# GNSS line marking robot

**Who and why**
- Survey and construction crews mark points and lines on foot with a spray can. It takes two people and a day.
- We want a small self-driving robot that follows surveyed coordinates and sprays the marks, with one operator.

**Market**
- 300 units a year.
- A premium professional tool. Reliability comes before cost, but tooling must suit the volume.

**Marking**
- Marks within 20 mm of the coordinate, with satellite correction.
- Uses shop-bought inverted marking cans: 65 mm diameter, one-inch valve cup, 157 to 300 mm long, 0.8 kg full. The valve needs 25 N and 2.3 mm.
- Sprays 600 mm dashes with 200 mm gaps at 4 km/h, without pause.
- Spray height adjustable from 40 to 80 mm.
- An empty can is swapped for one of the same length without tools.

**Driving**
- 8 km/h on the level; climbs 15 degrees on firm ground.
- Turns on the spot.
- 60 mm ground clearance with the sprayer raised.
- 8 hours on one charge at an average of 78 W. 36 V battery, swapped without tools.

**Size and mass**
- At most 1,050 mm long, 760 mm wide and 750 mm high, in any driving position.
- At most 25 kg with battery, without can and customer's receiver.

**Interfaces**
- Survey antenna or customer's receiver, up to 1.5 kg, on a 5/8-11 UNC thread.
- An M6 fixing point on each side for an accessory outside the wheel, 30 N.

**Safety and environment**
- An emergency stop on top brings it to rest within 1.5 m from 8 km/h on the level, and stands a 200 N slap.
- Works outdoors in rain and dust, on asphalt, gravel and grass.

The designer's answer:

## What the brief asks of the drive

At the limits the robot weighs 25 kg, plus 0.8 kg of paint and a 1.5 kg receiver: 27.3 kg.

- Slope: 27.3 × 9.81 × sin 15° = 69 N. Rolling on firm ground at 3% adds 8 N, so 77 N in all.
- With a 197 mm wheel radius and two driven wheels: 77 × 0.197 / 2 = 7.6 N m a wheel.
- 8 km/h is 108 rpm.
- For strength I put half the weight on one wheel and treble it for bumps: 134 × 3 = 402 N.

## Where the paint lands

The mark must fall where the antenna is. If the nozzle sat 400 mm from the antenna, one degree of heading error would move the mark by 7 mm. So antenna, can and nozzle share one vertical line, midway between the driven wheels, and the robot also turns about that line. Tilt remains: the antenna's ground plane is 634 mm up, so one degree shifts the mark by 11 mm. An inertial sensor corrects for it.

| Choice | Alternative | Why it loses |
|---|---|---|
| Two driven wheels and a castor | Four driven wheels | They scrub sideways when turning on the spot and need two more motors |
| Geared hub motors | Direct-drive hubs with the same stator | 2.5 N m rated against 7.6 N m needed |
| Frame tube looped round each wheel | Wheel held on one side | 402 N × 50 mm = 20 N m in the axle; held at both ends, 201 N × 20.5 mm = 4 N m at the inner bearing |
| Solenoid beside the can, with a lever | Solenoid acting straight on the nozzle | 16 N at the start of its stroke against 25 N, and it would stand in the spray |

## A frame that goes round the wheels

Two 25 × 2 mm aluminium tubes run from the nose, round the outside of each wheel, and back to an inner rail. Tube and rail each hold one tab for the axle, and the tube guards the tyre. The outer faces are 688 mm apart. Two arches straddle the can and carry the mast above and the sprayer below. The antenna stands on a 102 mm rod.

The battery (4 kg) sits ahead on a folded deck and loads the castor. It holds 21 Ah in sixty cells of 3.5 Ah; with 2.9 Ah cells the same case would hold 17.4 Ah and last 36 × 17.4 / 78 = 8.0 h, with nothing left for brakes. The electronics lie between it and the can. A 6 mm tab under each side tube takes the accessory's M6 screw.

## Four to one inside the hub

A 24-tooth sun drives three 36-tooth planets on a fixed carrier, and these drive a 96-tooth ring in the hub shell. The ratio is 4. At 95% efficiency, 2.5 N m becomes 9.5 N m at the wheel, or 96 N for both. That leaves 19 N over the slope case for softer ground. The controller limits the motor to 2.9 N m, 11 N m at the wheel; I estimate that more would lift the castor.

Each planet tooth carries 2.9 / (0.012 × 3) = 81 N. Over 10.5 mm of face at module 1 (form factor 0.38) that is 20 MPa, which acetal takes, though its life needs a test. Sun and ring are steel.

Shell and cover each run on a 17 × 30 × 7 mm bearing behind a lip seal. The motor cable leaves through a groove in the inner axle end, deep enough for the cover's bearing and seal to slide over it. Lugged washers in the tabs' slots take the motor's reaction.

## Opening a paint valve with 16 N

The lever's arms are 99.5 mm to the solenoid and about 43 mm to the nozzle. The valve's 25 N becomes 25 × 43 / 99.5 = 10.8 N; with the lifted parts I allow 12.5 N. The 16 mm stroke gives 7 mm at the nozzle. The valve uses 2.3 mm, and the rest covers can play and short nozzles.

A preloaded spring links plunger and lever. It starts at 18.5 mm × 0.76 N/mm = 14 N, or 32 N at the nozzle, so the valve opens before the spring gives. The plunger then always gets home, where 0.65 A holds it.

A dash and gap take 0.72 s. The cold 7.2 ohm coil uses 2.7² × 7.2 × 0.05 + 0.65² × 7.2 × 0.49 = 4.1 J, or 5.7 W. I expect 7.2 W hot, against a rating of 8 W.

The can stands in a cradle that tips back 17° once a sprung pin is pulled. A sliding top plate takes the valve's push and suits every can length. Four bolts in slots set the spray height.

## Pieces, materials and processes at 300 a year

| Pieces | Material | Process and what it asks |
|---|---|---|
| Side tubes, arches | 6063-T6 | CNC bent; one 63 mm bend radius throughout |
| Rails, nose stub | 6063-T6 | Sawn and coped; vent holes for welding |
| Tabs, bearers, bridge, mast plate | 6061-T6 | Laser-cut; flat outlines |
| Deck, tray | 5052-H32 | Laser-cut; the deck's flanges folded |
| Hub shell, cover, rotor disc | 6061-T6 | Turned; related seats in one chucking |
| Axle, planet carrier, pins, sleeve | C45 | Turned; flats milled or broached |
| Sun; planets; ring | 42CrMo4; acetal; C45 | Hobbed; hobbed; broached |
| Sprayer's sheet parts | Stainless 304 | Laser-cut and folded; paint and solvent don't rust it |
| Can seat | Acetal | Milled |
| Wheel disc | 5052-H32 | Spun |
| Box, lid | ASA | Injection moulded; 1° draft on the walls, cored corner posts |

Bought: stators and magnet rings, bearings, rims, tyres, castor, battery with dock, solenoid, controller, computer, receiver, antenna and sockets.

## Keeping water out and stopping

The lid closes on a foam gasket, each fitting has a rubber seal, and a membrane vent lets the box breathe on the side away from the spray. Ribs 20 mm deep under the lid back the stop button.

Either of the button's two contacts cuts motors and sprayer. Relays then load the motors with resistors, and they do so without power too. The braking force starts at 2 × 11 / 0.197 = 112 N and falls with speed, so for the actual 22.6 kg plus can and receiver the distance is m v² / F = 24.9 × 2.22² / 112 = 1.1 m.

Motor cables loop from the inner axle ends to plugs on the box's rear wall. The solenoid's cable has slack for the lowest tool setting.

## Assembly and service

Weld and coat the frame. Build each motor on its axle, close it in its laced wheel, and lift the wheel into its slots from below. Add castor, box, battery dock, carrier, mast and finally the sprayer. A wheel comes out with two nuts and one plug. The lid can be laid beside the box with its cables connected.

## Check against the brief

| Target | Verdict |
|---|---|
| Mark within 20 mm | To be tested |
| Cans of 157 to 300 mm | Met: the top plate's slots cover them; a new length means resetting three bolts |
| Valve 25 N, 2.3 mm | Met: 32 N; 7 mm less 3 mm of play leaves 4 mm |
| Dashes at 4 km/h | To be tested hot; 7.2 W estimated |
| Spray height 40 to 80 mm | Met: nozzle washer's underside at 32 to 92 mm, up to 7 mm higher while spraying |
| Can swap without tools | Not shown: a 157 mm can's rim rises 2.6 of the 3 mm play, so the next may be only 0.4 mm longer; the spread in can length must be measured |
| 8 km/h; 15° | Met by calculation: 431 motor rpm takes 6.5 / 20 × 45 = 15 V of at least 30; 9.5 N m against 7.6 |
| Turning on the spot | Met: wheels driven separately, castor swivels without a stop |
| Clearance 60 mm | Met: 76 mm raised |
| 8 h at 78 W, 36 V | Met by calculation without brakes, with a new, full battery: 36 × 21 / 78 = 9.7 h. Open with them: 8 h leaves 36 × 21 / 8 - 78 = 16.5 W for both |
| Battery swap without tools | Met: slide and key |
| Length, width, height | Met: 937 mm with the castor swung forward, 688 mm, 659 mm |
| 25 kg | 22.6 kg so far; to be checked with the brakes |
| 5/8-11 thread, 1.5 kg | Met: 3 × 15 N sideways at 750 mm height gives 45 × 157 / 196 = 36 MPa in the rod's neck; 6061-T6 yields at 240 |
| Accessory point, 30 N | Met within 760 mm width: 3 × 30 × 58.5 / 252 = 21 MPa in the tab, against 105 beside a weld. For more, the buyer must give the reach |
| Stop within 1.5 m | To be tested; 1.1 m calculated if the tyres grip, still to be worked out for gravel and wet grass |
| 200 N slap; rain and dust; gravel and grass | To be tested |
| Cost | Not costed; box and lid each need an injection mould for only 300 a year, whose price per robot must first be compared with a bought box |

One thing I don't accept: there is no parking brake, so with its motors shorted the robot can creep into someone, by my estimate at 0.04 m/s on 3° and 0.3 m/s on 15°, and standing across the slope is no cure, as the weight ahead of the axle can swing the nose downhill. Standing still on a slope is therefore missed. Before release both driven wheels need a brake that holds without power, on 15° whichever way the robot faces. Straight up or down that takes 69 × 0.197 / 2 = 6.8 N m at each wheel. Standing askew, one wheel holds more: with the weight, by my estimate, 140 mm ahead of the axle and each wheel 268.5 mm from the middle, √(1 + (140 / 268.5)²) = 1.13 times as much, so each brake needs at least 7.7 N m. Still to be worked out are its place, as the hub is full, its release by hand, and its draw, for which the battery leaves 16.5 W in all. The model doesn't have these brakes yet.

Trade-offs, the last four still open:

- To push it by hand, both motor plugs must come off and both brakes must be released by hand.
- The battery can lose only 17% to age or cold before it falls short of 8 hours, and less once it feeds the brakes. The buyer must say at what age and temperature 8 hours still count, or the pack must grow.
- At the lowest spray setting only 16 mm remains under the solenoid's housing, and 5 mm under the can seat while the cradle is tipped open. Gravel can strike the housing: it must sit higher, unless the buyer needs 40 mm on smooth ground only.
- The solenoid starts with 16 N against 12.5 N, so a stiff valve uses up the margin.
- Of the nozzle's 7 mm of lift, the valve takes 2.3 mm and the can's play under the top plate 3 mm. That leaves 1.7 mm for a short nozzle, so a can with a much shorter one won't spray. Nozzle length and valve force of the buyer's cans must be measured before release.

design.py (build123d, millimetres) builds the pieces and their assembly, and ends with product, the parts list, where each made piece names the folder of its shop programs. Its other words: bodies: what moves as one, the first standing still; joins: how the copies of a body hold; joints: a tree, each at 0 in the pose drawn; stops: copies that meet at the end of a range; couples: gears, screws, belts and cables; followers: pushed along until they touch; rolls: how it runs on the floor; springs: their two ends; cables: drawn only; order: each copy with the way it comes from, and how far; show: about six seconds of the product at work; along: threaded on before the wire is fixed; carries: the load of its use; yearly: how many are made in a year; spec: the ratings, loads, sizes and flows of such a product; drives: what moves each axis; tools: tool points with their payload. Part 1 of 4:

FILE: design.py
"""Three-wheeled GNSS line marking robot. x forward, y to its left, z up; the origin is on the floor under the axle."""

from functools import cache
from math import acos, atan2, cos, degrees, hypot, pi, radians, sin, sqrt, tan

from build123d import *
from build123d.topology import SkipClean


# ---------------------------------------------------------------- frame
TUBE_D, TUBE_WALL, BEND_R = 25, 2, 63
TUBE_Z = 235
SIDE_Y = 331.5
RAIL_Y = SIDE_Y - 2 * BEND_R
HOOK_X = -171.5  # centre of the bend round each wheel
CORNER_X, CORNER_ANGLE = 365, 42
NOSE_X = 542
NOSE_Y = SIDE_Y - (NOSE_X - CORNER_X) * tan(radians(CORNER_ANGLE))
RAIL_END_X = CORNER_X + (SIDE_Y - RAIL_Y) / tan(radians(CORNER_ANGLE))
ARCH_X, ARCH_Z = 50, 472.5
COPE_TIP = 4  # a coped end stops this far short of the other tube's axis
VENT_D = 3  # lets the air out of a tube while it is welded
BOSS_D, BOSS_L, BOSS_FLATS, SPIGOT_D, SPIGOT_L = 30, 70, 26, 20.6, 12
TAB_T, TAB_W, TAB_DROP, TAB_R, TAB_PLAY = 6, 56, 24, 9, 0.3
MOUNT_X, MOUNT_Z, MOUNT_W, MOUNT_DROP = 100, 202, 42, 12
BEARER_W, BEARER_T, BEARER_HOLE = 30, 5, 7
DECK_X0, DECK_X1, DECK_Y, DECK_Z, DECK_T, DECK_DROP = 378, 504, 218, 257, 2.5, 34
BRIDGE_T, BRIDGE_HOLE = 8, 36
BUSH_D, BUSH_CORE, BUSH_TAP, BUSH_HOLE, BUSH_CHAMFER = 10, 4.2, 11.5, 10.2, 13
CLEAR = {3: 3.4, 4: 4.5, 5: 5.5, 8: 8.5, 10: 10.5}  # clearance holes
CLINCH_HOLE = {3: 4.2, 4: 5.4, 5: 6.4}
INSERT_D, INSERT_FLANGE = {4: 5, 5: 6}, (9, 1)  # knurled brass inserts; those under the box have a flange
TIE_W, TIE_T, TIE_HEAD = 2.5, 1, (3.6, 5, 4.7)

# ---------------------------------------------------------------- mast
MAST_W, MAST_T, MAST_BOLT_Y, MAST_HOLE = 122, 6, 53, 6
MAST_Z = ARCH_Z + TUBE_D / 2
UNC_D, UNC_PITCH = 15.875, 25.4 / 11  # 5/8-11 UNC, the survey standard
ROD_D, ROD_L, ROD_STUD, ROD_TAP, ROD_DRILL, ROD_CORE, ROD_RELIEF = 25, 102, 21, 24, 32, 13.5, (12.6, 4)
ANTENNA_Z = MAST_Z + MAST_T + ROD_L
ANTENNA_D, ANTENNA_H, ANTENNA_TURN = 188, 66, -50
TNC_AT, TNC_DIP, TNC_L = (43, 0, 22), 28, 26
COAX_D, COAX_TURN, TIE_AT = 3, 42, (40, -85)  # where the antenna cable is tied: up the rod, along the front arch

# ---------------------------------------------------------------- wheel: z is its axis and points outboard, y is up
TYRE_R, TYRE_W, KNOB_H, KNOB_ROWS = 197, 55, 3, 52  # 16 x 2.125
AXLE_Z = TYRE_R
WHEEL_Y = (SIDE_Y + RAIL_Y) / 2
HUB_HALF = 50  # standard front hub, 100 between the tabs
THRUST_D, THRUST_T = 26, 2
SHOULDER_Z = HUB_HALF - THRUST_T
TAB_TOP = TUBE_Z - sqrt((TUBE_D / 2) ** 2 - (BEND_R - HUB_HALF - TAB_T) ** 2)
BEAD_R, RIM_R, RIM_BED, RIM_W = 152.5, 158.5, 145, 31  # ETRTO 305
SPOKES, SPOKE_D, SPOKE_R, SPOKE_HOLE, ELBOW_R, ELBOW_Z = 36, 2, 62.5, 2.4, 2, 24.6
NIPPLE_D, NIPPLE_L, NIPPLE_Z = 4, 12, 1.5
VALVE_ANGLE = 50
DISC_R, DISC_T, DISC_HOLE, DISC_FLAT, DISC_DISH = 144, 1, 101, 62, 18
DISC_SCREWS, DISC_SCREW_R, DISC_Z = 9, 54, 35

AXLE_D, AXLE_FLATS, AXLE_HALF, AXLE_PITCH, ROTOR_JOURNAL_D, JOURNAL_D, COLLAR_D = 12, 10, 74, 1.25, 15, 17, 20
COLLAR_Z = (-26, -12)
LEAD_HOLE, LEAD_ANGLE, LEAD_Z = 6.5, 35, -31  # slanted way of the motor cable through the axle
MOTOR_LEAD_D, LEAD_BEND_AT, LEAD_BEND_R, LEAD_EXIT = 6, 14, 18, 55  # where it leaves the axle, the cable turns down to this angle, away from the washer's lug
GUARD_D, GUARD_FROM, GUARD_RUN = 8, 42, 24  # its sleeve begins at this angle of the bend and runs on straight
LEAD_GROOVE_FLOOR, LEAD_GROOVE_END = 1.8, -38.5  # from the axis; the groove is 6.7 deep in the journal and ends short of the seal
KEY_W, KEY_L, KEY_DEPTH, KEY_Z = 5, 10, 3, -6.5  # DIN 6885
BEARINGS = {"6903": (17, 30, 7, 21.2), "6802": (15, 24, 5, 17.9), "608": (8, 22, 7, 12.5), "6902": (15, 28, 7, 19.2)}
HUB_BEARING_Z, SEAL_Z, SEAL_D, SEAL_W, END_FLOAT = (-33, 36), (-37, 44), 23, 3, 0.3
FLANGE_R, FLANGE_Z, FLANGE_T = 66, 25, 3
SHELL_R, SHELL_BORE, BAND_R, BAND_Z, SHELL_END = 57, 106.5, 60, -14, 47
COVER_SCREWS, COVER_SCREW_R, COVER_T = 6, 56.7, 3
NOSE_R, NOSE_HOLES, NOSE_PCD, NOSE_TAP = 27, 6, 44, 6  # the standard six-bolt disc mount, M5; the robot leaves it empty
STATOR_D, STATOR_BORE, STATOR_Z, SLOTS, COIL_END = 90, 52, (-15, 3), 18, 4.5
MAGNETS, MAGNET_T, AIR_GAP, ROTOR_D, ROTOR_SEAT, ROTOR_Z = 20, 3, 0.5, 102, 97, (9, 12, 13.5)
ROTOR_HOLES = (3, 30, 10)  # count, radius, diameter
SPIDER_FACE, SPIDER_BORE, SPIDER_HOLES, PHASE_NOTCH = -21, 39, (3, 15.3, 8), 7
STATOR_PIN, STATOR_PIN_L, STATOR_PIN_OUT, STATOR_PIN_Z = 3, 8, 1.5, -7
HALL_R, HALL_SPAN, HALL_SCREW_R, HALL_SCREW_ANGLE, HALL_TAP = (13, 46), 160, 23, 58, 5.5
HALL_SENSORS, HALL_PADS = (44.3, (30, 90, 150)), (16.3, (48, 62, 76, 110, 128))  # radius, angles
HALL_POCKET, HALL_BODY = (43.3, 4.3, 4.5), (1.5, 4, 3)  # in the stator: radius of the floor, width, depth; the sensor's flat TO-92 case
HALL_LEAD, HALL_LEAD_PITCH, HALL_LEAD_HOLE = 0.4, 1.27, 0.75
MODULE, SUN_TEETH, PLANET_TEETH, PLANETS, BACKLASH = 1, 24, 36, 3, 0.1
RING_TEETH = SUN_TEETH + 2 * PLANET_TEETH  # 4 : 1 with the carrier held
PLANET_R = MODULE * (SUN_TEETH + PLANET_TEETH) / 2
GEAR_Z, RING_D, SUN_BORE, SUN_SPIGOT = (15, 26.5), 106, 17.6, 21
PLANET_BEARING_Z = 17.5
CARRIER_D, CARRIER_Z = 78, (27, 32)
PRESS, K5, BOND = 0.04, 0.005, 0.05  # interference of the pressed seats and of the bearings' journals; play of seats that take retaining compound
BOARD_T = 1.6

# ---------------------------------------------------------------- castor: 200 x 50, the fork trails toward its own -x
CASTOR_R, CASTOR_W, CASTOR_RIM_R, TRAIL, CASTOR_TURN = 94, 50, 55, 54, 180
CASTOR_TOP = TUBE_Z - BOSS_FLATS / 2
FORK_HEAD_D, FORK_HEAD_Z, FORK_GAP, FORK_W = 38, (190, 216), 56, 84
FORK_ROWS = [  # from the crown down one leg: middle (x, y, z), half its depth, half its thickness
    (-3, 0, 200, 24, 11), (-4, 17, 195, 25, 10), (-8, 29, 183, 27, 8), (-15, 34, 166, 27, 7), (-24, 35, 148, 24, 6.5), (-34, 35, 130, 20, 6), (-43, 35, 112, 15, 5.5), (-TRAIL, 35, CASTOR_R, 10, 4)]

# ---------------------------------------------------------------- electronics box: origin in the middle of its underside
BOX_X, BOX_Z, BOX_H, LID_H, BOX_WALL, DRAFT = 220, 236, 82, 36, 2.5, 1
BOX_L, BOX_W = 265, 353  # over the walls at the seam
POST_X, POST_Y, POST_R, POST_DRAFT = 126, 170, 10.5, 0.5
BAND, BOX_BAND_H, LID_BAND_H, LID_CHAMFER = 2, 6, 10, 5
LID_SCREW_FLOOR = 4
RIB_T, RIB_H, RIB_DRAFT, RIB_X, RIB_Y = 1.5, 20, 0.5, (26,), (26, 62)  # under the lid, to each side of the stop button
GASKET_W, GASKET_T, GASKET_GROOVE, GASKET_LIP = 2.2, 2.5, 1.7, 1.15
FOOT_X, FOOT_Y, FOOT_H, BOX_INSERT_L, TRAY_POST_Y, TRAY_Z = 95, 160, 11.5, 8, 135, 9
TRAY_L, TRAY_W, TRAY_T, TRAY_TONGUE, STANDOFF_H = 216, 296, 2, (172, 45), 10  # the tongue lies under the brake board, between the box's feet
PORT_D, PORT_HOLE, PORT_PITCH, PORT_L = 20, 20.5, 1, 12
KEY_RIB, KEY_NOTCH = 3, 3.2  # keeps a socket or the stop button from turning in its hole
MOTOR_COUPLING, TOOL_COUPLING = 20, 16  # the threads that the plugs' rings screw on
WASHER_SEAL_T, WASHER_SEAL_GAP = 1.5, 1.2  # the rubber under each fitting, free and squeezed
PORTS = {  # wall, place along it, height, hole
    "left motor": ("rear", 143, 26, PORT_HOLE), "right motor": ("rear", -143, 26, PORT_HOLE), "tool": ("rear", 143, 60, PORT_HOLE),
    "receiver": ("rear", 103, 60, PORT_HOLE), "serial": ("rear", 103, 26, PORT_HOLE), "antenna": ("rear", -100, 60, 12.5),
    "usb": ("left", 86, 51, PORT_HOLE), "battery": ("right", 90, 50, 20),
    "vent": ("front", 0, 50, 12.5)}  # the vent lies behind the battery, away from the spray
KEYED = [name for name, (*_, d) in PORTS.items() if d == PORT_HOLE]
STOP_AT, STOP_D, STOP_HOLE, STOP_TRAVEL = (-3, 0), 22, 22.3, 5
BEACON_AT, BEACON_D, BEACON_H = (-3, 99), 72, 68
PUCK_AT, PUCK_D, PUCK_H = (-88, 118), 80, 24
CAP_AT, CAP_D, CAP_H = (-100, -132), 44, 13
# What stands on the tray: middle (x, y), size (x, y), screw pitch (x, y)
CONTROLLER = ((-50, -40), (84, 140), (64, 128))
POWER_BOARD = ((52, -37), (100, 180), (90, 170))
BRAKE_BOARD = ((0, -148.5), (164, 40), (156, 32))
COMPUTER = ((60, 101), (56, 85), (49, 58))
RECEIVER = ((-62, 82), (46, 71), (38, 63))
MODEM = ((2, 108), (30, 51), (0, 43))
IMU = ((-22, 56), (24, 36), (0, 28))
PLUGS = {  # on the power board
    "battery": (26, -81), "controller": (-26, -81), "stop": (-44, -14), "tool": (-43, 44), "beacon": (-42, 64), "computer": (11, 83), "receiver": (-26, 83), "brakes": (25, -20)}
BRAKE_PLUGS = {"right": (-68, -4.5), "left": (20, -4.5), "release": (9, 7)}  # on the brake board
FUSE_AT, FUSE_PEG = (33, -64), 2.4

# ---------------------------------------------------------------- battery: origin on the deck, under the case's middle
BATTERY_X, BATTERY_L, BATTERY_W, BATTERY_H, BATTERY_WALL = 439, 372, 110, 65, 2
DOCK_L, DOCK_H, HANDLE_L = 46, 55, 40
SLIDE = (40, 50, 2.6, 5.2)  # T-rail: neck, head, under the head, top
DOCK_SCREWS = (24, 240)
LOCK_AT, DOCK_LEAD, DOCK_LEAD_D = (140, 27), (-204, 10), 9
END_CAP, SEAM_W, SEAM_DEPTH = 6, 1, 0.6

# ---------------------------------------------------------------- spray tool: origin on the can's axis at the foot of the shut cradle
TOOL_Z, TOOL_RANGE, SHEET_T, STOUT_T = 72, (-50, 10), 1.5, 2
CAN_D, CAN_LENGTHS, CAN_SET = 65, (157, 300), 197  # standard 65 mm marking can
CAN_PLAY = 3  # under the top plate, set with its bolts' 3 mm key laid on the can; the can's rim rises 2.6 at most as the cradle swings
TOOL_BOLT_Y, TOOL_BOLT_Z = 52, (214, 284)
CHANNEL_H, CHANNEL_Y, CHANNEL_FRONT, CHANNEL_KNEE, FLANGE_X, FLANGE_Y = 363, 36.5, 40, 19, -7, 66
LIP_X, LIP_Z, LEG_X, LEG_Y, WINDOW_Z = 3, 143, 17, 47, 161
SIGHT_W, SIGHT_H, SIGHT_OFF, SIGHT_CANS = 3.5, 13, 9, (157, 197, 240, 298)
HANGER_Y, HANGER_FRONT, HANGER_FLANGE, HANGER_Z, LATTICE_BAR = 39, 49, 62.5, (203, 283, 370), 6
RUNNER_L, RUNNER_H, RUNNER_HOLE = 126, 14, 7
RUNNER_Z = ARCH_Z - TUBE_D / 2 - TOOL_Z
TOP_TAB, TOP_BOLT_Z = 20, 12
CRADLE_H, CRADLE_R, CRADLE_FRONT, CRADLE_MOUTH, CRADLE_TILT = 190, CAN_D / 2 + 1, 36, 19, 17
EAR_X, EAR_Z = -42, 138
PIVOT_X, PIVOT_Z, PIVOT_D, STOP_Z, STOP_SLOT, STOP_BEYOND = 3, 34, 5, 10, 5.6, 0.1
PIVOT_SHOULDER, PIVOT_SHANK, PIVOT_HEAD, PIVOT_PASS = (PIVOT_D, 6), (4, 7), (9, 3), 6.2  # pivot and stop screws, each part across and long; their holes in the cradle
LOCK_X, LOCK_Z, LOCK_Y, LOCK_PIN, LOCK_TIP, LOCK_TRAVEL = -30, 155, 43, 5, 1, 5
SEAT_H, BLOCK_X, BLOCK_Y, BLOCK_H = 43, -61, 16, 31
SEAT_PLAY, SEAT_LIP_PLAY, SEAT_CORNER, SEAT_LEAD_IN = 0.5, 0.8, 2, 1  # in the folded cradle: at its sides and front, at its lips
SEAT_Y = CRADLE_R - SEAT_PLAY
LEVER_X, LEVER_PIN, LEVER_PIN_Z, LEVER_W, LEVER_H = -43, 4, 5.5, 22, 14
NOZZLE_X, NOZZLE_HOLE = 1.2, 10  # the washer swings 2.4 aft as it lifts, so it starts ahead of the can's axis
SOLENOID_L, SOLENOID_W, SOLENOID_H, SOLENOID_T, SOLENOID_HOLES, STROKE = 64, 36, 38, 2.5, 28, 16  # of the 20 that it has
PLUNGER_D, PLUNGER_OUT, PLUNGER_TAP, CORE_L, COIL_D = 16, 2, 13, 18, 32  # it stands 2 out when it has pulled
LINK_SCREW, LINK_SHANK, LINK_HEAD, LINK_THREAD = (8, 35), (6, 11), (13, 5.5), 1  # ISO 7379 shoulder screw: shoulder, thread and head, each across and long; pitch
CUP_D, CUP_BORES, CUP_FOOT, CUP_FLANGE, CUP_ROOF, OVERTRAVEL = 16, (13.5, 12, 8.2), 1.5, (18, 1.5), 2.5, 12.5
BUFFER_D, BUFFER_TOP, BUFFER_H, BUFFER_ROOM, FLOOR_W, FLOOR_T = 25, 21, 4, 1.5, 28, 3  # the cup lands on rubber and sinks 0.7 into it; room for that under the lever
FLOOR_Z = CUP_FOOT - BUFFER_H
HEAT_PAD = (2.5, 32, 60)  # drawn free; the hood squeezes it to 2
SPRING_WIRE, SPRING_D, SPRING_COILS, SPRING_FREE = 1, 11.5, 10, 51  # 0.76 N/mm: 14 N as fitted, 23.5 N at the end of the overtravel
SPRING_Z, SPRING_L = LEVER_PIN_Z + LEVER_PIN / 2 + 0.5 + LINK_HEAD[1], LINK_SCREW[1] - CUP_ROOF
CUP_TOP = SPRING_Z + LINK_SCREW[1]
SOLENOID_AXIS = SOLENOID_H / 2
SOLENOID_X, SOLENOID_Z = CRADLE_FRONT + SHEET_T + SOLENOID_AXIS, CUP_TOP + STROKE + PLUNGER_OUT
HOOD_X, HOOD_Y, HOOD_Z, HOOD_SCREW_Y, HOOD_SCREW_Z, HOOD_LEAD = 77.5, 21.5, (FLOOR_Z, 137), 27, (10, 30), (47, 55)

LOW, HIGH = (Align.CENTER, Align.CENTER, Align.MIN), (Align.CENTER, Align.CENTER, Align.MAX)


# ================================================================ sketches and places that several pieces share
def polar(r, angle):
    return r * cos(radians(angle)), r * sin(radians(angle))


def grid(pitch, middle=(0, 0)):
    return sorted({(middle[0] + i * pitch[0] / 2, middle[1] + j * pitch[1] / 2) for i in (-1, 1) for j in (-1, 1)})


def polygon(points, plane=Plane.XY):
    with BuildSketch(plane) as sketch:
        with BuildLine():
            Polyline(*points, close=True)
        make_face()
    return sketch.sketch


def half_section(points):
    """The (radius, z) outline of a round piece."""
    return polygon(points, Plane.XZ)


def folded(points, thickness, plane=Plane.XY):
    """The section of a sheet folded along this middle line, with an inside radius of one thickness."""
    with BuildSketch(plane) as sketch:
        with BuildLine():
            FilletPolyline(*points, radius=1.5 * thickness)
        trace(line_width=thickness)
    return sketch.sketch


def both_sides(points):
    return [*points, *[(x, -y) for x, y in reversed(points)]]


def ring_section(bore, outside, z0, z1):
    return half_section([(bore / 2, z0), (outside / 2, z0), (outside / 2, z1), (bore / 2, z1)])


def tube_section(plane):
    with BuildSketch(plane) as sketch:
        Circle(TUBE_D / 2)
        Circle(TUBE_D / 2 - TUBE_WALL, mode=Mode.SUBTRACT)
    return sketch.sketch


def facing(at, way, x_dir=None):
    return Plane(origin=at, z_dir=way, x_dir=x_dir).location


def tooth_flanks(teeth, radii, backlash):
    """For each tooth, the points of its two 20 degree involute flanks at these radii."""
    base = MODULE * teeth / 2 * cos(radians(20))

    def half_angle(r):
        roll = acos(min(base / r, 1))
        return degrees((pi / 2 - backlash / MODULE) / teeth + tan(radians(20)) - radians(20) - tan(roll) + roll)

    return [([polar(r, 360 * k / teeth - half_angle(r)) for r in radii], [polar(r, 360 * k / teeth + half_angle(r)) for r in reversed(radii)]) for k in range(teeth)]


def gear_outline(flanks, z):
    edges = []
    for (rising, falling), (following, _) in zip(flanks, flanks[1:] + flanks[:1]):
        edges += [Edge.make_three_point_arc(*rising), Edge.make_line(rising[-1], falling[0]), Edge.make_three_point_arc(*falling), Edge.make_line(falling[-1], following[0])]
    return Pos(0, 0, z) * Face(Wire(edges))


def spur_flanks(teeth):
    r = MODULE * teeth / 2
    return tooth_flanks(teeth, (r - 1.25 * MODULE, r, r + MODULE), BACKLASH)


def ring_gaps():
    r = MODULE * RING_TEETH / 2
    return tooth_flanks(RING_TEETH, (r - 0.9 * MODULE, r, r + 1.25 * MODULE), -BACKLASH)


def double_d(play, z=0):
    """The axle's section between its flats."""
    with BuildSketch(Plane.XY.offset(z)) as sketch:
        Circle((AXLE_D + play) / 2)
        Rectangle(AXLE_FLATS + play, 2 * AXLE_D, mode=Mode.INTERSECT)
    return sketch.sketch


def tapped_hole(d, core, thread, drilled):
    """Section of a blind tapped hole that runs down from z = 0 and ends in the drill's point."""
    return half_section([(0, 0), (d / 2, 0), (d / 2, -thread), (core / 2, -thread), (core / 2, -drilled), (0, -drilled - 0.3 * core)])


@cache
def blind_thread(d, core, thread):
    with BuildPart() as hole:
        revolve(tapped_hole(d, core, thread, thread + 1), Axis.Z)
    return hole.part


def blind_m3(thread):
    return blind_thread(3, 2.5, thread)


# ================================================================ frame
def make_side_tube():
    """From the nose boss round the corner and the wheel to the inner rail; turned over for the other side."""
    with BuildPart() as tube:
        with BuildLine() as path:
            FilletPolyline((NOSE_X, BOSS_L / 2), (NOSE_X, NOSE_Y), (CORNER_X, SIDE_Y), (HOOK_X, SIDE_Y), radius=BEND_R)
            ThreePointArc((HOOK_X, SIDE_Y), (HOOK_X - BEND_R, WHEEL_Y), (HOOK_X, RAIL_Y))
            Line((HOOK_X, RAIL_Y), (-ARCH_X, RAIL_Y))
        sweep(tube_section(Plane((NOSE_X, BOSS_L / 2, 0), z_dir=(0, 1, 0))), path.wire())
    return tube.part


RAIL_L = RAIL_END_X + ARCH_X
RAIL_WAY = (cos(radians(CORNER_ANGLE)), -sin(radians(CORNER_ANGLE)), 0)  # of the side tube where the rail meets it
RAIL_SHORT = COPE_TIP / sin(radians(CORNER_ANGLE))


def make_rail():
    with BuildPart() as rail:
        extrude(tube_section(Plane.YZ), RAIL_L + TUBE_D)
        split(bisect_by=Plane((RAIL_L - RAIL_SHORT, 0, 0), z_dir=(RAIL_WAY[1], -RAIL_WAY[0], 0)))
        with Locations(facing((RAIL_L, 0, 0), RAIL_WAY)):
            Cylinder(TUBE_D / 2, 6 * TUBE_D, mode=Mode.SUBTRACT)
        with Locations(facing((RAIL_L / 2, 0, 0), (0, -1, 0))):
            Cylinder(VENT_D / 2, TUBE_D, align=LOW, mode=Mode.SUBTRACT)
    return rail.part


ARCH_H = ARCH_Z - TUBE_Z


def make_arch():
    with BuildPart() as arch:
        with BuildLine(Plane.YZ) as path:
            FilletPolyline((-RAIL_Y, COPE_TIP), (-RAIL_Y, ARCH_H), (RAIL_Y, ARCH_H), (RAIL_Y, COPE_TIP), radius=BEND_R)
        sweep(tube_section(Plane((0, -RAIL_Y, COPE_TIP))), path.wire())
        with Locations(*[facing((0, y, 0), (1, 0, 0)) for y in (-RAIL_Y, RAIL_Y)]):
            Cylinder(TUBE_D / 2, 2 * TUBE_D, mode=Mode.SUBTRACT)
        with Locations((0, -MAST_BOLT_Y, ARCH_H), (0, MAST_BOLT_Y, ARCH_H)):
            Cylinder(BUSH_HOLE / 2, 2 * TUBE_D, mode=Mode.SUBTRACT)
        with Locations(*[facing((0, y, ARCH_H + side * TUBE_D / 2), (0, 0, side)) for y in (-MAST_BOLT_Y, MAST_BOLT_Y) for side in (1, -1)]):
            Cone(BUSH_HOLE / 2 - 1, BUSH_CHAMFER / 2, (BUSH_CHAMFER - BUSH_HOLE) / 2 + 1, align=HIGH, mode=Mode.SUBTRACT)  # for the bushes' welds
        with Locations((0, 0, ARCH_H)):
            Cylinder(VENT_D / 2, TUBE_D, align=HIGH, mode=Mode.SUBTRACT)
    return arch.part


def make_arch_bush():
    """Welded through the arch and dressed flush, then tapped M5: from above for the mast plate, from below for the tool's hanger"""
    with BuildPart() as bush:
        with BuildSketch(Plane.YZ):
            Circle(BUSH_D / 2)
            Circle(BUSH_CORE / 2, mode=Mode.SUBTRACT)
        extrude(amount=TUBE_D)
        with Locations(facing((0, 0, 0), (1, 0, 0)), facing((TUBE_D, 0, 0), (-1, 0, 0))):
            Cylinder(5 / 2, BUSH_TAP, align=LOW, mode=Mode.SUBTRACT)
    return bush.part


BOSS_END = [(BOSS_D / 2, BOSS_L / 2 - 2), (BOSS_D / 2 - 2, BOSS_L / 2), (SPIGOT_D / 2, BOSS_L / 2), (SPIGOT_D / 2, BOSS_L / 2 + SPIGOT_L - 1), (SPIGOT_D / 2 - 1, BOSS_L / 2 + SPIGOT_L), (0, BOSS_L / 2 + SPIGOT_L)]
BOSS_FLAT_L = 30


def make_nose_boss():
    """Joins the side tubes and takes the castor's bolt."""
    with BuildPart() as boss:
        revolve(half_section(both_sides(BOSS_END[::-1])), Axis.Z)
        with Locations((0, BOSS_FLATS / 2 + 5, 0), (0, -BOSS_FLATS / 2 - 5, 0)):
            Box(BOSS_D, 10, BOSS_FLAT_L, mode=Mode.SUBTRACT)
        Cylinder(CLEAR[10] / 2, BOSS_D, rotation=(90, 0, 0), mode=Mode.SUBTRACT)
    return boss.part


STUB_L = NOSE_X - DECK_X1
STUB_SHORT = 10
STUB_VENT = (STUB_L - BOSS_D / 2) / 2  # underneath, midway between deck and boss


def make_nose_stub():
    with BuildPart() as stub:
        extrude(tube_section(Plane.YZ), STUB_L - STUB_SHORT)
        with Locations(facing((STUB_L, 0, 0), (0, 1, 0))):
            Cylinder(BOSS_D / 2, 2 * TUBE_D, mode=Mode.SUBTRACT)
        with Locations((STUB_VENT, 0, 0)):
            Cylinder(VENT_D / 2, TUBE_D, align=HIGH, mode=Mode.SUBTRACT)
    return stub.part


def tab_outline(width, top, drop):
    with BuildSketch() as sketch:
        with Locations((0, top)):
            Rectangle(width, top + drop, align=(Align.CENTER, Align.MAX))
        fillet(sketch.vertices().group_by(Axis.Y)[0], TAB_R)
    return sketch.sketch


def make_axle_tab():
    """The slot takes the flats of an M12 hub axle and its washer's lug. Slot and clamped faces are kept free of powder; the nuts take 30 N m."""
    with BuildPart() as tab:
        extrude(tab_outline(TAB_W, TAB_TOP - AXLE_Z, TAB_DROP), TAB_T)
        with BuildSketch() as slot:
            Circle(AXLE_D / 2)
            Rectangle(AXLE_D, TAB_DROP + 1, align=(Align.CENTER, Align.MAX))
            Rectangle(AXLE_FLATS + TAB_PLAY, 3 * TAB_DROP, mode=Mode.INTERSECT)
        extrude(amount=TAB_T, mode=Mode.SUBTRACT)
        chamfer([e for e in tab.edges().filter_by(Axis.Z).group_by(Axis.Y)[0] if abs(e.center().X) < AXLE_D], 1)
    return tab.part


def make_thrust_washer():
    """Spreads the axle nut's clamp from the hub's narrow shoulder over the soft tab; the sleeved motor cable leaves through its slot"""
    with BuildPart() as washer:
        Cylinder(THRUST_D / 2, THRUST_T, align=LOW)
        extrude(double_d(TAB_PLAY), THRUST_T, mode=Mode.SUBTRACT)
        Box(GUARD_D + 1, THRUST_D, THRUST_T, align=(Align.CENTER, Align.MAX, Align.MIN), mode=Mode.SUBTRACT)
    return washer.part


def make_mount_tab():
    """Takes the side mount for a tool outside the wheel."""
    with BuildPart() as tab:
        extrude(tab_outline(MOUNT_W, TAB_TOP - MOUNT_Z, MOUNT_DROP), TAB_T)
        Hole(6.6 / 2)
    return tab.part


def make_bearer():
    """Drilled in a jig once the frame is welded; the holes leave 0.9 all round for the box's shrinkage and warmth"""
    with BuildPart() as bearer:
        Box(BEARER_W, 2 * RAIL_Y - TUBE_D, BEARER_T, align=LOW)
        with Locations((0, FOOT_Y), (0, -FOOT_Y)):
            Hole(BEARER_HOLE / 2)
    return bearer.part


def make_deck():
    """Carries the battery; its flanges are cut to lie on the tubes. Origin on its top, under the battery's middle."""
    x0, x1, axis = DECK_X0 - BATTERY_X, DECK_X1 - BATTERY_X, TUBE_Z - DECK_Z
    crown, half = axis + TUBE_D / 2, DECK_T / 2
    with BuildPart() as deck:
        extrude(folded([(x0 + half, axis), (x0 + half, -half), (x1 - half, -half), (x1 - half, -DECK_DROP)], DECK_T, Plane.XZ), DECK_Y, both=True)
        with BuildSketch(Plane.YZ):
            with Locations((RAIL_Y, axis), (-RAIL_Y, axis)):
                Circle(TUBE_D / 2)
            with Locations((RAIL_Y + TUBE_D / 2, axis), (-RAIL_Y - TUBE_D / 2, axis)):
                Rectangle(TUBE_D, TUBE_D)
        extrude(amount=x0, mode=Mode.SUBTRACT)
        for side in (1, -1):
            notch = [(189, -DECK_DROP), (189, axis + 4), (197, crown - 1), (202, crown), (DECK_Y, crown), (DECK_Y, -DECK_DROP)]
            extrude(polygon([(side * y, z) for y, z in notch], Plane.YZ), x1, dir=(1, 0, 0), mode=Mode.SUBTRACT)
        with Locations(*grid(DOCK_SCREWS)):
            Cylinder(CLEAR[4] / 2, 4 * DECK_T, mode=Mode.SUBTRACT)
    return deck.part


def make_bridge():
    """The lower mast plate, between the arches."""
    with BuildPart() as bridge:
        Box(2 * ARCH_X - TUBE_D, MAST_W - 4, BRIDGE_T, align=LOW)
        Hole(BRIDGE_HOLE / 2)  # room for the rod's bolt
    return bridge.part


# ================================================================ mast
MAST_BOLTS = grid((2 * ARCH_X, 2 * MAST_BOLT_Y))


def make_mast_plate():
    with BuildPart() as plate:
        with BuildSketch():
            RectangleRounded(MAST_W, MAST_W, 3)
            Circle(16.3 / 2, mode=Mode.SUBTRACT)
            with Locations(*MAST_BOLTS):
                Circle(MAST_HOLE / 2, mode=Mode.SUBTRACT)
        extrude(amount=MAST_T)
    return plate.part


def make_rod():
    """5/8-11 UNC, female below and male above."""
    r, stud, neck, top = ROD_D / 2, UNC_D / 2, ROD_RELIEF[0] / 2, ROD_L + ROD_STUD
    with BuildPart() as rod:
        revolve(half_section([(0, 0), (r - 0.5, 0), (r, 0.5), (r, ROD_L - 0.5), (r - 0.5, ROD_L), (neck, ROD_L), (neck, ROD_L + ROD_RELIEF[1]), (stud, ROD_L + ROD_RELIEF[1]), (stud, top - 1.5), (stud - 1.5, top), (0, top)]), Axis.Z)
        revolve(mirror(tapped_hole(UNC_D, ROD_CORE, ROD_TAP, ROD_DRILL), Plane.XY, mode=Mode.PRIVATE), Axis.Z, mode=Mode.SUBTRACT)
    return rod.part


def make_antenna_base():
    r = ANTENNA_D / 2
    with BuildPart() as base:
        with BuildSketch(Plane.XZ):
            with BuildLine():
                Polyline((41, 21), (37, 9), (33, 6), (13, 6), (13, 20), (37, 20), (39, 23.5))
                ThreePointArc((39, 23.5), (63, 30.5), (r - 11, 41))
                Polyline((r - 11, 41), (r - 6, 41), (r - 6, 39))
                ThreePointArc((r - 6, 39), (66, 28), (41, 21))
            make_face()
        revolve(axis=Axis.Z)
        with BuildSketch(Plane.XY.offset(36)):  # lugs for the height tape
            with Locations((-r + 4, 0), (r - 10, 0)):
                SlotOverall(26, 16)
            Circle(r - 11, mode=Mode.SUBTRACT)
        extrude(amount=3)
        with Locations(TNC):
            add(make_antenna_plug(), mode=Mode.SUBTRACT)
    return base.part


def make_antenna_bumper():
    r = ANTENNA_D / 2
    with BuildPart() as bumper:
        revolve(half_section([(r - 6, 39), (r, 39), (r, 41), (r - 3, 43), (r - 3, 46), (r - 6, 49)]), Axis.Z)
    return bumper.part


def make_antenna_dome():
    r = ANTENNA_D / 2 - 6
    with BuildPart() as dome:
        with BuildSketch(Plane.XZ):
            with BuildLine():
                Polyline((r - 2.5, 49), (r - 2.5, 41), (r, 41), (r, 50))
                RadiusArc((r, 50), (0, ANTENNA_H), -250)
                Line((0, ANTENNA_H), (0, ANTENNA_H - 2))
                RadiusArc((0, ANTENNA_H - 2), (r - 2.5, 49), 251)
            make_face()
        revolve(axis=Axis.Z)
    return dome.part


def make_antenna_element():
    """Ground plane and stacked patches"""
    with BuildPart() as element:
        revolve(half_section([(0, 41), (ANTENNA_D / 2 - 9, 41), (ANTENNA_D / 2 - 9, 42.5), (45, 42.5), (45, 48), (32, 48), (32, 53), (0, 53)]), Axis.Z)
    return element.part


def make_antenna_bush():
    """5/8-11 UNC."""
    with BuildPart() as bush:
        revolve(half_section([(UNC_D / 2, 0), (13, 0), (13, ROD_STUD + 5), (0, ROD_STUD + 5), (0, ROD_STUD + 2), (UNC_D / 2, ROD_STUD + 2)]), Axis.Z)
    return bush.part


TNC = facing(TNC_AT, (cos(radians(TNC_DIP)), 0, -sin(radians(TNC_DIP))), (0, 1, 0))


def make_antenna_plug():
    """TNC."""
    with BuildPart() as plug:
        revolve(half_section([(0, -6), (6, -6), (6, 6), (7.5, 6), (7.5, 10), (5.5, 10), (5.5, 13), (7, 13), (7, 22), (3.5, 22), (3.5, TNC_L), (0, TNC_L)]), Axis.Z)
    return plug.part


# ================================================================ hub motor
def axle_end(sign):
    r = AXLE_D / 2
    return [(r, sign * (AXLE_HALF - 3)), (r - 2.5, sign * AXLE_HALF), (0, sign * AXLE_HALF)]


JOURNAL_R = (JOURNAL_D + K5) / 2
AXLE_INBOARD = [*axle_end(-1)[::-1], (AXLE_D / 2, -SHOULDER_Z), (JOURNAL_D / 2 - 0.3, -SHOULDER_Z), (JOURNAL_R, 1 - SHOULDER_Z), (JOURNAL_R, COLLAR_Z[0]), (COLLAR_D / 2, COLLAR_Z[0])]
AXLE_OUTBOARD = [(COLLAR_D / 2, COLLAR_Z[1]), (ROTOR_JOURNAL_D / 2, COLLAR_Z[1]), (ROTOR_JOURNAL_D / 2, CARRIER_Z[0] - 1), (ROTOR_JOURNAL_D / 2 - 0.3, CARRIER_Z[0]), (AXLE_D / 2, CARRIER_Z[0]), *axle_end(1)]
AXLE_FLAT_Z = (-SHOULDER_Z, CARRIER_Z[0])
KEY_FLOOR = ROTOR_JOURNAL_D / 2 - KEY_DEPTH
AXLE_THREAD_Z = HUB_HALF + TAB_T
LEAD_WAY = (0, sin(radians(LEAD_ANGLE)), cos(radians(LEAD_ANGLE)))


def make_axle():
    """M12 x 1.25 ends with 10 mm flats, which key it to the tabs and the planet carrier. The outboard nut clamps the carrier on the rotor journal's shoulder.
    The motor cable sinks wholly into the inboard groove, so that the cover's bearing and seal slide on and off over it"""
    with BuildPart() as axle:
        revolve(half_section(AXLE_INBOARD + AXLE_OUTBOARD), Axis.Z)
        for z, end in zip(AXLE_FLAT_Z, (HIGH, LOW)):
            with Locations((AXLE_FLATS / 2 + 2, 0, z), (-AXLE_FLATS / 2 - 2, 0, z)):
                Box(4, AXLE_D, AXLE_HALF, align=end, mode=Mode.SUBTRACT)
        with BuildSketch(Plane((0, -KEY_FLOOR, KEY_Z), x_dir=(0, 0, 1), z_dir=(0, -1, 0))):
            SlotOverall(KEY_L, KEY_W)
        extrude(amount=KEY_W, mode=Mode.SUBTRACT)
        with Locations(facing((0, 0, LEAD_Z), LEAD_WAY)):
            Cylinder(LEAD_HOLE / 2, 60, mode=Mode.SUBTRACT)
        with BuildSketch(Plane((0, -LEAD_GROOVE_FLOOR, -AXLE_HALF), x_dir=(0, 0, 1), z_dir=(0, -1, 0))):
            SlotOverall(2 * (AXLE_HALF + LEAD_GROOVE_END), LEAD_HOLE)
        extrude(amount=JOURNAL_D, mode=Mode.SUBTRACT)
    return axle.part


def lead_bend(angle, run=0):
    """The middle of the motor cable where its bend has reached this angle from the axle, or so far straight on, and its way inward there."""
    (z0, y0), (z, y) = polar(1, LEAD_ANGLE), polar(1, angle)
    return (0, LEAD_BEND_R * (z - z0) - LEAD_BEND_AT * y0 - run * y, LEAD_Z - LEAD_BEND_R * (y - y0) - LEAD_BEND_AT * z0 - run * z), (0, y, z)


def make_cable_guard():
    """Shrunk on the motor cable in its bend, which it keeps; it covers the cable past thrust washer, tab and lug, 1.7 clear of the lug"""
    start, inward = lead_bend(GUARD_FROM)
    with BuildPart() as guard:
        with BuildLine() as path:
            bend = TangentArc(start, lead_bend(LEAD_EXIT)[0], tangent=-Vector(inward))
            Line(bend @ 1, lead_bend(LEAD_EXIT, GUARD_RUN)[0])
        with BuildSketch(Plane(start, z_dir=inward)):
            Circle(GUARD_D / 2)
            Circle(MOTOR_LEAD_D / 2, mode=Mode.SUBTRACT)
        sweep(path=path.wire())
    return guard.part


SPIDER_OUTSIDE = [(STATOR_BORE / 2 + 1.5, SPIDER_FACE), (STATOR_BORE / 2 + 1.5, STATOR_Z[0]), ((STATOR_BORE - BOND) / 2, STATOR_Z[0]), ((STATOR_BORE - BOND) / 2, -3), (STATOR_BORE / 2 - 1, -2), (8.9, -2), (8.9, 0)]
SPIDER_INSIDE = [((ROTOR_JOURNAL_D + BOND) / 2, 0), ((ROTOR_JOURNAL_D + BOND) / 2, COLLAR_Z[1] + 0.5), (ROTOR_JOURNAL_D / 2 + 0.5, COLLAR_Z[1]), (SPIDER_BORE / 2, COLLAR_Z[1]), (SPIDER_BORE / 2, SPIDER_FACE)]
SPIDER_WINDOWS = [polar(SPIDER_HOLES[1], 90 + 360 * k / SPIDER_HOLES[0]) for k in range(SPIDER_HOLES[0])]
HALL_SCREWS = [polar(HALL_SCREW_R, 90 + side * HALL_SCREW_ANGLE) for side in (1, -1)]
KEY_TOP = KEY_FLOOR + KEY_W + 0.3
STATOR_PIN_AT = facing((STATOR_BORE / 2 + STATOR_PIN_OUT - STATOR_PIN_L, 0, STATOR_PIN_Z), (1, 0, 0), (0, 0, 1))


def make_spider():
    """Carries the stator on the axle; a pin clocks the stator to the Hall board's screws. The phase wires leave by the notch under that board, on the side away from the rotor"""
    with BuildPart() as spider:
        revolve(half_section(SPIDER_OUTSIDE + SPIDER_INSIDE), Axis.Z)
        with Locations(*SPIDER_WINDOWS):
            Cylinder(SPIDER_HOLES[2] / 2, -COLLAR_Z[1], align=HIGH, mode=Mode.SUBTRACT)
        Box(KEY_W, KEY_TOP, -COLLAR_Z[1], align=(Align.CENTER, Align.MAX, Align.MAX), mode=Mode.SUBTRACT)
        with Locations(*[facing((x, y, SPIDER_FACE), (0, 0, -1)) for x, y in HALL_SCREWS]):
            add(blind_m3(HALL_TAP), mode=Mode.SUBTRACT)
        with Locations((0, 0, SPIDER_FACE)):
            Box(PHASE_NOTCH, STATOR_BORE, STATOR_Z[0] - SPIDER_FACE, align=(Align.CENTER, Align.MIN, Align.MIN), mode=Mode.SUBTRACT)
        with Locations(STATOR_PIN_AT):
            Cylinder(STATOR_PIN / 2, STATOR_PIN_L, align=LOW, mode=Mode.SUBTRACT)
            Cone(0, STATOR_PIN / 2, 0.3 * STATOR_PIN, align=HIGH, mode=Mode.SUBTRACT)
    return spider.part


TOOTH_W, YOKE_R, SHOE_R = 5, 30, 42.5
HALL_PLACES = [Rot(0, 0, angle) for angle in HALL_SENSORS[1]]
HALL_LEADS = [(HALL_SENSORS[0], k * HALL_LEAD_PITCH) for k in (-1, 0, 1)]
HALL_HOLES = [tuple((place * Pos(*lead)).position)[:2] for place in HALL_PLACES for lead in HALL_LEADS]


def make_stator():
    """Three of its slot openings are widened into pockets for the Hall sensors"""
    with BuildPart() as stator:  # a stack of insulated 0.35 mm laminations, drawn as one block
        with BuildSketch(Plane.XY.offset(STATOR_Z[0])):
            Circle(STATOR_D / 2)
            Circle(SHOE_R, mode=Mode.SUBTRACT)
            with PolarLocations(STATOR_D / 2, SLOTS, 180 / SLOTS):
                Rectangle(8, 2.5, mode=Mode.SUBTRACT)
            with PolarLocations((YOKE_R + SHOE_R) / 2, SLOTS):
                Rectangle(SHOE_R - YOKE_R + 2, TOOTH_W)
            Circle(YOKE_R)
            Circle(STATOR_BORE / 2, mode=Mode.SUBTRACT)
            with Locations((STATOR_BORE / 2, 0)):  # clocking notch, under a tooth
                Rectangle(2 * STATOR_PIN_OUT + 0.4, STATOR_PIN + 0.1, mode=Mode.SUBTRACT)
        extrude(amount=STATOR_Z[1] - STATOR_Z[0])
        with Locations(*[place * Pos(HALL_POCKET[0], 0, STATOR_Z[0]) for place in HALL_PLACES]):
            Box(STATOR_D / 2 - SHOE_R, *HALL_POCKET[1:], align=(Align.MIN, Align.CENTER, Align.MIN), mode=Mode.SUBTRACT)
    return stator.part


def make_winding():
    stack, middle = STATOR_Z[1] - STATOR_Z[0], sum(STATOR_Z) / 2
    with BuildPart() as coil:
        with BuildSketch(Plane.YZ.offset(YOKE_R + 0.3)):
            RectangleRounded(10, stack + 2 * COIL_END, 4)
            Rectangle(TOOTH_W, stack, mode=Mode.SUBTRACT)
        extrude(amount=SHOE_R - YOKE_R - 2)
    with BuildPart() as winding:
        with Locations((0, 0, middle)), PolarLocations(0, SLOTS):
            add(coil.part)
        revolve(ring_section(2 * YOKE_R - 4, 2 * YOKE_R + 4, STATOR_Z[0] - 3.5, STATOR_Z[0] - 1), Axis.Z)  # the phases' links
    return winding.part


def make_magnet_ring():
    """Steel back iron with its bonded magnets."""
    with BuildPart() as ring:
        with BuildSketch(Plane.XY.offset(STATOR_Z[0] - 1)):
            Circle(ROTOR_SEAT / 2 + 1)
            Circle(STATOR_D / 2 + AIR_GAP, mode=Mode.SUBTRACT)
            with PolarLocations(STATOR_D / 2 + 2, MAGNETS):
                Rectangle(2 * MAGNET_T, 1.2, mode=Mode.SUBTRACT)
        extrude(amount=STATOR_Z[1] - STATOR_Z[0] + 1)
        revolve(ring_section(ROTOR_SEAT, ROTOR_D, STATOR_Z[0] - 1, ROTOR_Z[1]), Axis.Z)
    return ring.part


ROTOR_BORE, ROTOR_HUB = BEARINGS["6802"][1] + BOND / 2, 32  # half the usual play, to keep the sun gear centred
SLEEVE_FOOT = 2 * BEARINGS["6802"][2]
ROTOR_OUTSIDE = [(ROTOR_HUB / 2 - 0.5, -0.5), (ROTOR_HUB / 2, 0), (ROTOR_HUB / 2, ROTOR_Z[0]), (ROTOR_SEAT / 2 - 0.5, ROTOR_Z[0]), ((ROTOR_SEAT - BOND) / 2, ROTOR_Z[0] + 0.5), ((ROTOR_SEAT - BOND) / 2, ROTOR_Z[1]),
                 (ROTOR_D / 2, ROTOR_Z[1]), (ROTOR_D / 2, ROTOR_Z[2]), (ROTOR_HUB / 2, ROTOR_Z[2]), (ROTOR_HUB / 2, GEAR_Z[0])]
ROTOR_INSIDE = [(SUN_SPIGOT / 2 + 0.4, GEAR_Z[0]), (SUN_SPIGOT / 2, GEAR_Z[0] - 0.4), (SUN_SPIGOT / 2, SLEEVE_FOOT), (ROTOR_BORE / 2, SLEEVE_FOOT), (ROTOR_BORE / 2, 0), (ROTOR_BORE / 2 + 0.5, -0.5)]
ROTOR_WINDOWS = [polar(ROTOR_HOLES[1], 360 * k / ROTOR_HOLES[0]) for k in range(ROTOR_HOLES[0])]


def make_rotor_disc():
    """Runs on two 6802 bearings, whose outer rings are bonded in with retaining compound, and joins the magnet ring to the sun gear"""
    with BuildPart() as disc:
        revolve(half_section(ROTOR_OUTSIDE + ROTOR_INSIDE), Axis.Z)
        with Locations(*ROTOR_WINDOWS):
            Hole(ROTOR_HOLES[2] / 2)
    return disc.part


SUN_FOOT = SLEEVE_FOOT + 0.2  # the teeth seat on the disc before the spigot meets the bearings
SUN_OUTSIDE = [(SUN_SPIGOT / 2 - 0.4, SUN_FOOT), ((SUN_SPIGOT + 1.5 * PRESS) / 2, SUN_FOOT + 0.5), ((SUN_SPIGOT + 1.5 * PRESS) / 2, GEAR_Z[0]), (MODULE * (SUN_TEETH / 2 + 1), GEAR_Z[0]), (MODULE * (SUN_TEETH / 2 + 1), GEAR_Z[1])]
SUN_INSIDE = [(SUN_BORE / 2, GEAR_Z[1]), (SUN_BORE / 2, SUN_FOOT + 0.5), (SUN_BORE / 2 + 0.5, SUN_FOOT)]

def make_sun_gear():
    """Its knurled spigot is pressed into the rotor disc"""
    with BuildPart() as sun:
        extrude(gear_outline(spur_flanks(SUN_TEETH), GEAR_Z[0]), GEAR_Z[1] - GEAR_Z[0])
        revolve(half_section([(0, SUN_FOOT), *SUN_OUTSIDE[:3], (0, GEAR_Z[0])]), Axis.Z)
        revolve(half_section([(0, GEAR_Z[1]), *SUN_INSIDE, (0, SUN_FOOT)]), Axis.Z, mode=Mode.SUBTRACT)
    return sun.part


PLANET_Z = (GEAR_Z[0] + 0.5, GEAR_Z[1] - 0.5)
PLANET_SEAT, PLANET_BEAD, PLANET_LIP = BEARINGS["608"][1] - 0.09, BEARINGS["608"][1] - 0.6, PLANET_BEARING_Z + BEARINGS["608"][2]
PLANET_INSIDE = [(9, PLANET_Z[1]), (9, PLANET_LIP), (PLANET_SEAT / 2, PLANET_LIP), (PLANET_SEAT / 2, PLANET_BEARING_Z + 0.2), (PLANET_BEAD / 2, PLANET_BEARING_Z - 0.5),
                 (PLANET_BEAD / 2, PLANET_Z[0] + 1), (PLANET_SEAT / 2 + 0.3, PLANET_Z[0])]


def make_planet_gear():
    """Its bearing snaps in behind a bead, which keeps it there when the plastic is warm"""
    with BuildPart() as planet:
        extrude(gear_outline(spur_flanks(PLANET_TEETH), PLANET_Z[0]), PLANET_Z[1] - PLANET_Z[0])
        revolve(half_section([(0, PLANET_Z[1]), *PLANET_INSIDE, (0, PLANET_Z[0])]), Axis.Z, mode=Mode.SUBTRACT)
    return planet.part


RING_OUTSIDE = [((RING_D + 2 * PRESS) / 2, GEAR_Z[0]), ((RING_D + 2 * PRESS) / 2, GEAR_Z[1] - 0.8), (RING_D / 2 - 0.6, GEAR_Z[1])]


def make_ring_gear():
    """Knurled outside, so that it still drives when the aluminium shell is warm"""
    with BuildPart() as ring:
        revolve(half_section([(0, GEAR_Z[0]), *RING_OUTSIDE, (0, GEAR_Z[1])]), Axis.Z)
        extrude(gear_outline(ring_gaps(), GEAR_Z[0]), GEAR_Z[1] - GEAR_Z[0], mode=Mode.SUBTRACT)
    return ring.part


PIN_D, CLIP_D, CLIP_T = BEARINGS["608"][0], 7.6, 0.8  # DIN 471
PIN_TIP = [(0, PLANET_Z[0]), (PIN_D / 2 - 0.3, PLANET_Z[0]), ((PIN_D + K5) / 2, PLANET_Z[0] + 0.3), ((PIN_D + K5) / 2, PLANET_LIP), (6, PLANET_LIP)]
PIN_ROOT = [(6, CARRIER_Z[0]), ((PIN_D + PRESS) / 2, CARRIER_Z[0]), ((PIN_D + PRESS) / 2, CARRIER_Z[1] - 0.5), (PIN_D / 2 - 0.4, CARRIER_Z[1]), (0, CARRIER_Z[1])]
CLIP_GROOVE = (PLANET_BEARING_Z - CLIP_T - 0.1, PLANET_BEARING_Z)
PLANET_PLACES = [polar(PLANET_R, 360 * k / PLANETS) for k in range(PLANETS)]


def make_planet_pin():
    with BuildPart() as pin:
        revolve(half_section(PIN_TIP + PIN_ROOT), Axis.Z)
        revolve(ring_section(CLIP_D, PIN_D + 1, *CLIP_GROOVE), Axis.Z, mode=Mode.SUBTRACT)
    return pin.part


CARRIER_OUTSIDE = [(CARRIER_D / 2, CARRIER_Z[0]), (CARRIER_D / 2, CARRIER_Z[1] - 0.5), (CARRIER_D / 2 - 0.5, CARRIER_Z[1]), (COLLAR_D / 2, CARRIER_Z[1]), (COLLAR_D / 2, HUB_BEARING_Z[1] - END_FLOAT),
                   (JOURNAL_R, HUB_BEARING_Z[1] - END_FLOAT), (JOURNAL_R, SHOULDER_Z - 1), (JOURNAL_D / 2 - 0.3, SHOULDER_Z)]
CARRIER_PLAY = 0.06


def make_planet_carrier():
    """Held by the axle's flats; its hub is the journal of the outboard bearing and seal"""
    with BuildPart() as carrier:
        revolve(half_section([(0, CARRIER_Z[0]), *CARRIER_OUTSIDE, (0, SHOULDER_Z)]), Axis.Z)
        extrude(double_d(CARRIER_PLAY), SHOULDER_Z, mode=Mode.SUBTRACT)
        with Locations(*PLANET_PLACES):
            Hole(PIN_D / 2)
    return carrier.part


SLEEVE_D, SLEEVE_TOP = (ROTOR_JOURNAL_D + 0.25, 17), CARRIER_Z[0] - 0.2


def make_sleeve():
    """Keeps the rotor's bearings in their place; it ends 0.2 short of the carrier, so the nut's clamp doesn't reach them"""
    with BuildPart() as sleeve:
        revolve(ring_section(*SLEEVE_D, SLEEVE_FOOT, SLEEVE_TOP), Axis.Z)
    return sleeve.part


HUB_SEAT = (BEARINGS["6903"][1] - PRESS / 2) / 2  # N7
SHELL_NOSE = [(FLANGE_R, FLANGE_Z), (SHELL_R + 1, FLANGE_Z), (SHELL_R + 1, DISC_Z - 0.5), (SHELL_R + 0.5, DISC_Z), (DISC_HOLE / 2 - 0.5, DISC_Z), (DISC_HOLE / 2 - 0.5, DISC_Z + 2), (46, DISC_Z + 4), (NOSE_R + 2, 42), (NOSE_R, 44), (NOSE_R, SHELL_END - 0.5), (NOSE_R - 0.5, SHELL_END)]
SHELL_INSIDE = [(SEAL_D / 2, SHELL_END), (SEAL_D / 2, HUB_BEARING_Z[1] + 7), (HUB_SEAT, HUB_BEARING_Z[1] + 7), (HUB_SEAT, HUB_BEARING_Z[1] + 0.5), (HUB_SEAT + 0.5, HUB_BEARING_Z[1]), (22, HUB_BEARING_Z[1]), (44, 34), (49.5, 29), (49.5, GEAR_Z[1]),
                (RING_D / 2, GEAR_Z[1]), (RING_D / 2, GEAR_Z[0]), (SHELL_BORE / 2, GEAR_Z[0] - 1), (SHELL_BORE / 2, -FLANGE_Z + 0.5), (SHELL_BORE / 2 + 0.5, -FLANGE_Z)]
SHELL_GROOVES = [(BAND_R, -FLANGE_Z + FLANGE_T, FLANGE_Z - FLANGE_T), (SHELL_R, BAND_Z, FLANGE_Z - FLANGE_T)]
SPOKE_ANGLES = [VALVE_ANGLE + 360 * (k + 0.5) / SPOKES for k in range(SPOKES)]  # outboard and inboard in turn
SPOKE_HOLES = [(*polar(SPOKE_R, a), (-1) ** k) for k, a in enumerate(SPOKE_ANGLES)]
DISC_HOLES = [polar(DISC_SCREW_R, 90 + 360 * k / DISC_SCREWS) for k in range(DISC_SCREWS)]
COVER_HOLES = [polar(COVER_SCREW_R, 15 + 360 * k / COVER_SCREWS) for k in range(COVER_SCREWS)]
NOSE_PLACES = [polar(NOSE_PCD / 2, 360 * k / NOSE_HOLES) for k in range(NOSE_HOLES)]
DISC_TAP, COVER_TAP = 5.8, 6


def make_hub_shell():
    with BuildPart() as shell:
        revolve(half_section([(FLANGE_R, -FLANGE_Z), *SHELL_NOSE, *SHELL_INSIDE]), Axis.Z)
        for r, z0, z1 in SHELL_GROOVES:
            revolve(ring_section(2 * r, 2 * FLANGE_R + 2, z0, z1), Axis.Z, mode=Mode.SUBTRACT)
        with Locations(*[(x, y, side * (FLANGE_Z - FLANGE_T / 2)) for x, y, side in SPOKE_HOLES]):
            Cylinder(SPOKE_HOLE / 2, FLANGE_T, mode=Mode.SUBTRACT)
        with Locations(*[(x, y, DISC_Z) for x, y in DISC_HOLES]):
            add(blind_m3(DISC_TAP), mode=Mode.SUBTRACT)
        with Locations(*[facing((x, y, -FLANGE_Z), (0, 0, -1)) for x, y in COVER_HOLES]):
            add(blind_m3(COVER_TAP), mode=Mode.SUBTRACT)
        with Locations(*[(x, y, SHELL_END) for x, y in NOSE_PLACES]):
            add(blind_thread(5, 4.2, NOSE_TAP), mode=Mode.SUBTRACT)
    return shell.part


COVER_Z = -FLANGE_Z - COVER_T
COVER_FACE = [(17, SEAL_Z[0]), (19, SEAL_Z[0] + 1), (22, -33.5), (32, -33), (33, -32), (49, -30.5), (52, COVER_Z), (BAND_R - 0.5, COVER_Z), (BAND_R, COVER_Z + 0.5)]
COVER_SPIGOT = [(BAND_R, -FLANGE_Z), (SHELL_BORE / 2 - 0.02, -FLANGE_Z), (SHELL_BORE / 2 - 0.02, -FLANGE_Z + 2), (SHELL_BORE / 2 - 0.5, -FLANGE_Z + 2.5)]
COVER_INSIDE = [(50, -FLANGE_Z + 2.5), (47, COLLAR_Z[0]), (HUB_SEAT + 0.5, COLLAR_Z[0]), (HUB_SEAT, COLLAR_Z[0] - 0.5), (HUB_SEAT, HUB_BEARING_Z[0]), (SEAL_D / 2, HUB_BEARING_Z[0]), (SEAL_D / 2, SEAL_Z[0])]


def make_hub_cover():
    with BuildPart() as cover:
        revolve(half_section(COVER_FACE + COVER_SPIGOT + COVER_INSIDE), Axis.Z)
        with Locations(*COVER_HOLES):
            Hole(CLEAR[3] / 2)
    return cover.part


def make_hall_board():
    """Slides over the leads of the three Hall sensors, which are soldered to it"""
    with BuildPart() as board:
        with BuildSketch():
            with BuildLine():
                start, end = 90 - HALL_SPAN / 2, 90 + HALL_SPAN / 2
                for r in HALL_R:
                    CenterArc((0, 0), r, start, HALL_SPAN)
                for a in (start, end):
                    Line(polar(HALL_R[0], a), polar(HALL_R[1], a))
            make_face()
            with Locations(*HALL_SCREWS):
                Circle(1.6, mode=Mode.SUBTRACT)
            with Locations(*HALL_HOLES):
                Circle(HALL_LEAD_HOLE / 2, mode=Mode.SUBTRACT)
        extrude(amount=BOARD_T)
    return board.part


def make_hall_sensor():
    """Bonded on its pocket's floor and against its end, which sets the element 4 inside the magnets' length and 0.2 under the stator's face"""
    top, tip = STATOR_Z[0] + HALL_POCKET[2], SPIDER_FACE - BOARD_T - 0.8
    with BuildPart() as sensor:
        with Locations((HALL_POCKET[0], 0, top)):
            Box(*HALL_BODY, align=(Align.MIN, Align.CENTER, Align.MAX))
        with Locations(*[(x, y, tip) for x, y in HALL_LEADS]):
            Cylinder(HALL_LEAD / 2, top - HALL_BODY[2] - tip, align=LOW)
    return sensor.part


def make_seal():
    """Drawn free: its rim and lip are squeezed when it is fitted."""
    rim, lip = SEAL_D / 2 + 0.1, JOURNAL_D / 2 - 0.15
    with BuildPart() as seal:
        revolve(half_section([(rim, 0), (rim, SEAL_W), (JOURNAL_D / 2 + 0.6, SEAL_W), (lip, 1), (lip, 0.5), (JOURNAL_D / 2 + 0.6, 0.5), (JOURNAL_D / 2 + 1.2, 2), (SEAL_D / 2 - 1, 2), (SEAL_D / 2 - 1, 0)]), Axis.Z)
    return seal.part


# ================================================================ wheel
def spoke_lean():
    """Degrees by which a spoke leans from its elbow toward the rim's middle."""
    run, drop = RIM_BED - SPOKE_R - ELBOW_R, ELBOW_Z - NIPPLE_Z
    return 90 - degrees(acos(ELBOW_R / hypot(run, drop))) + degrees(atan2(drop, run))


LEAN = spoke_lean()
NIPPLE = facing((RIM_BED, 0, NIPPLE_Z), (cos(radians(LEAN)), 0, -sin(radians(LEAN))), (0, 1, 0))
SPOKE_PLACES = [Rot(0, 0, a) * Rot(180 * (k % 2), 0, 0) for k, a in enumerate(SPOKE_ANGLES)]
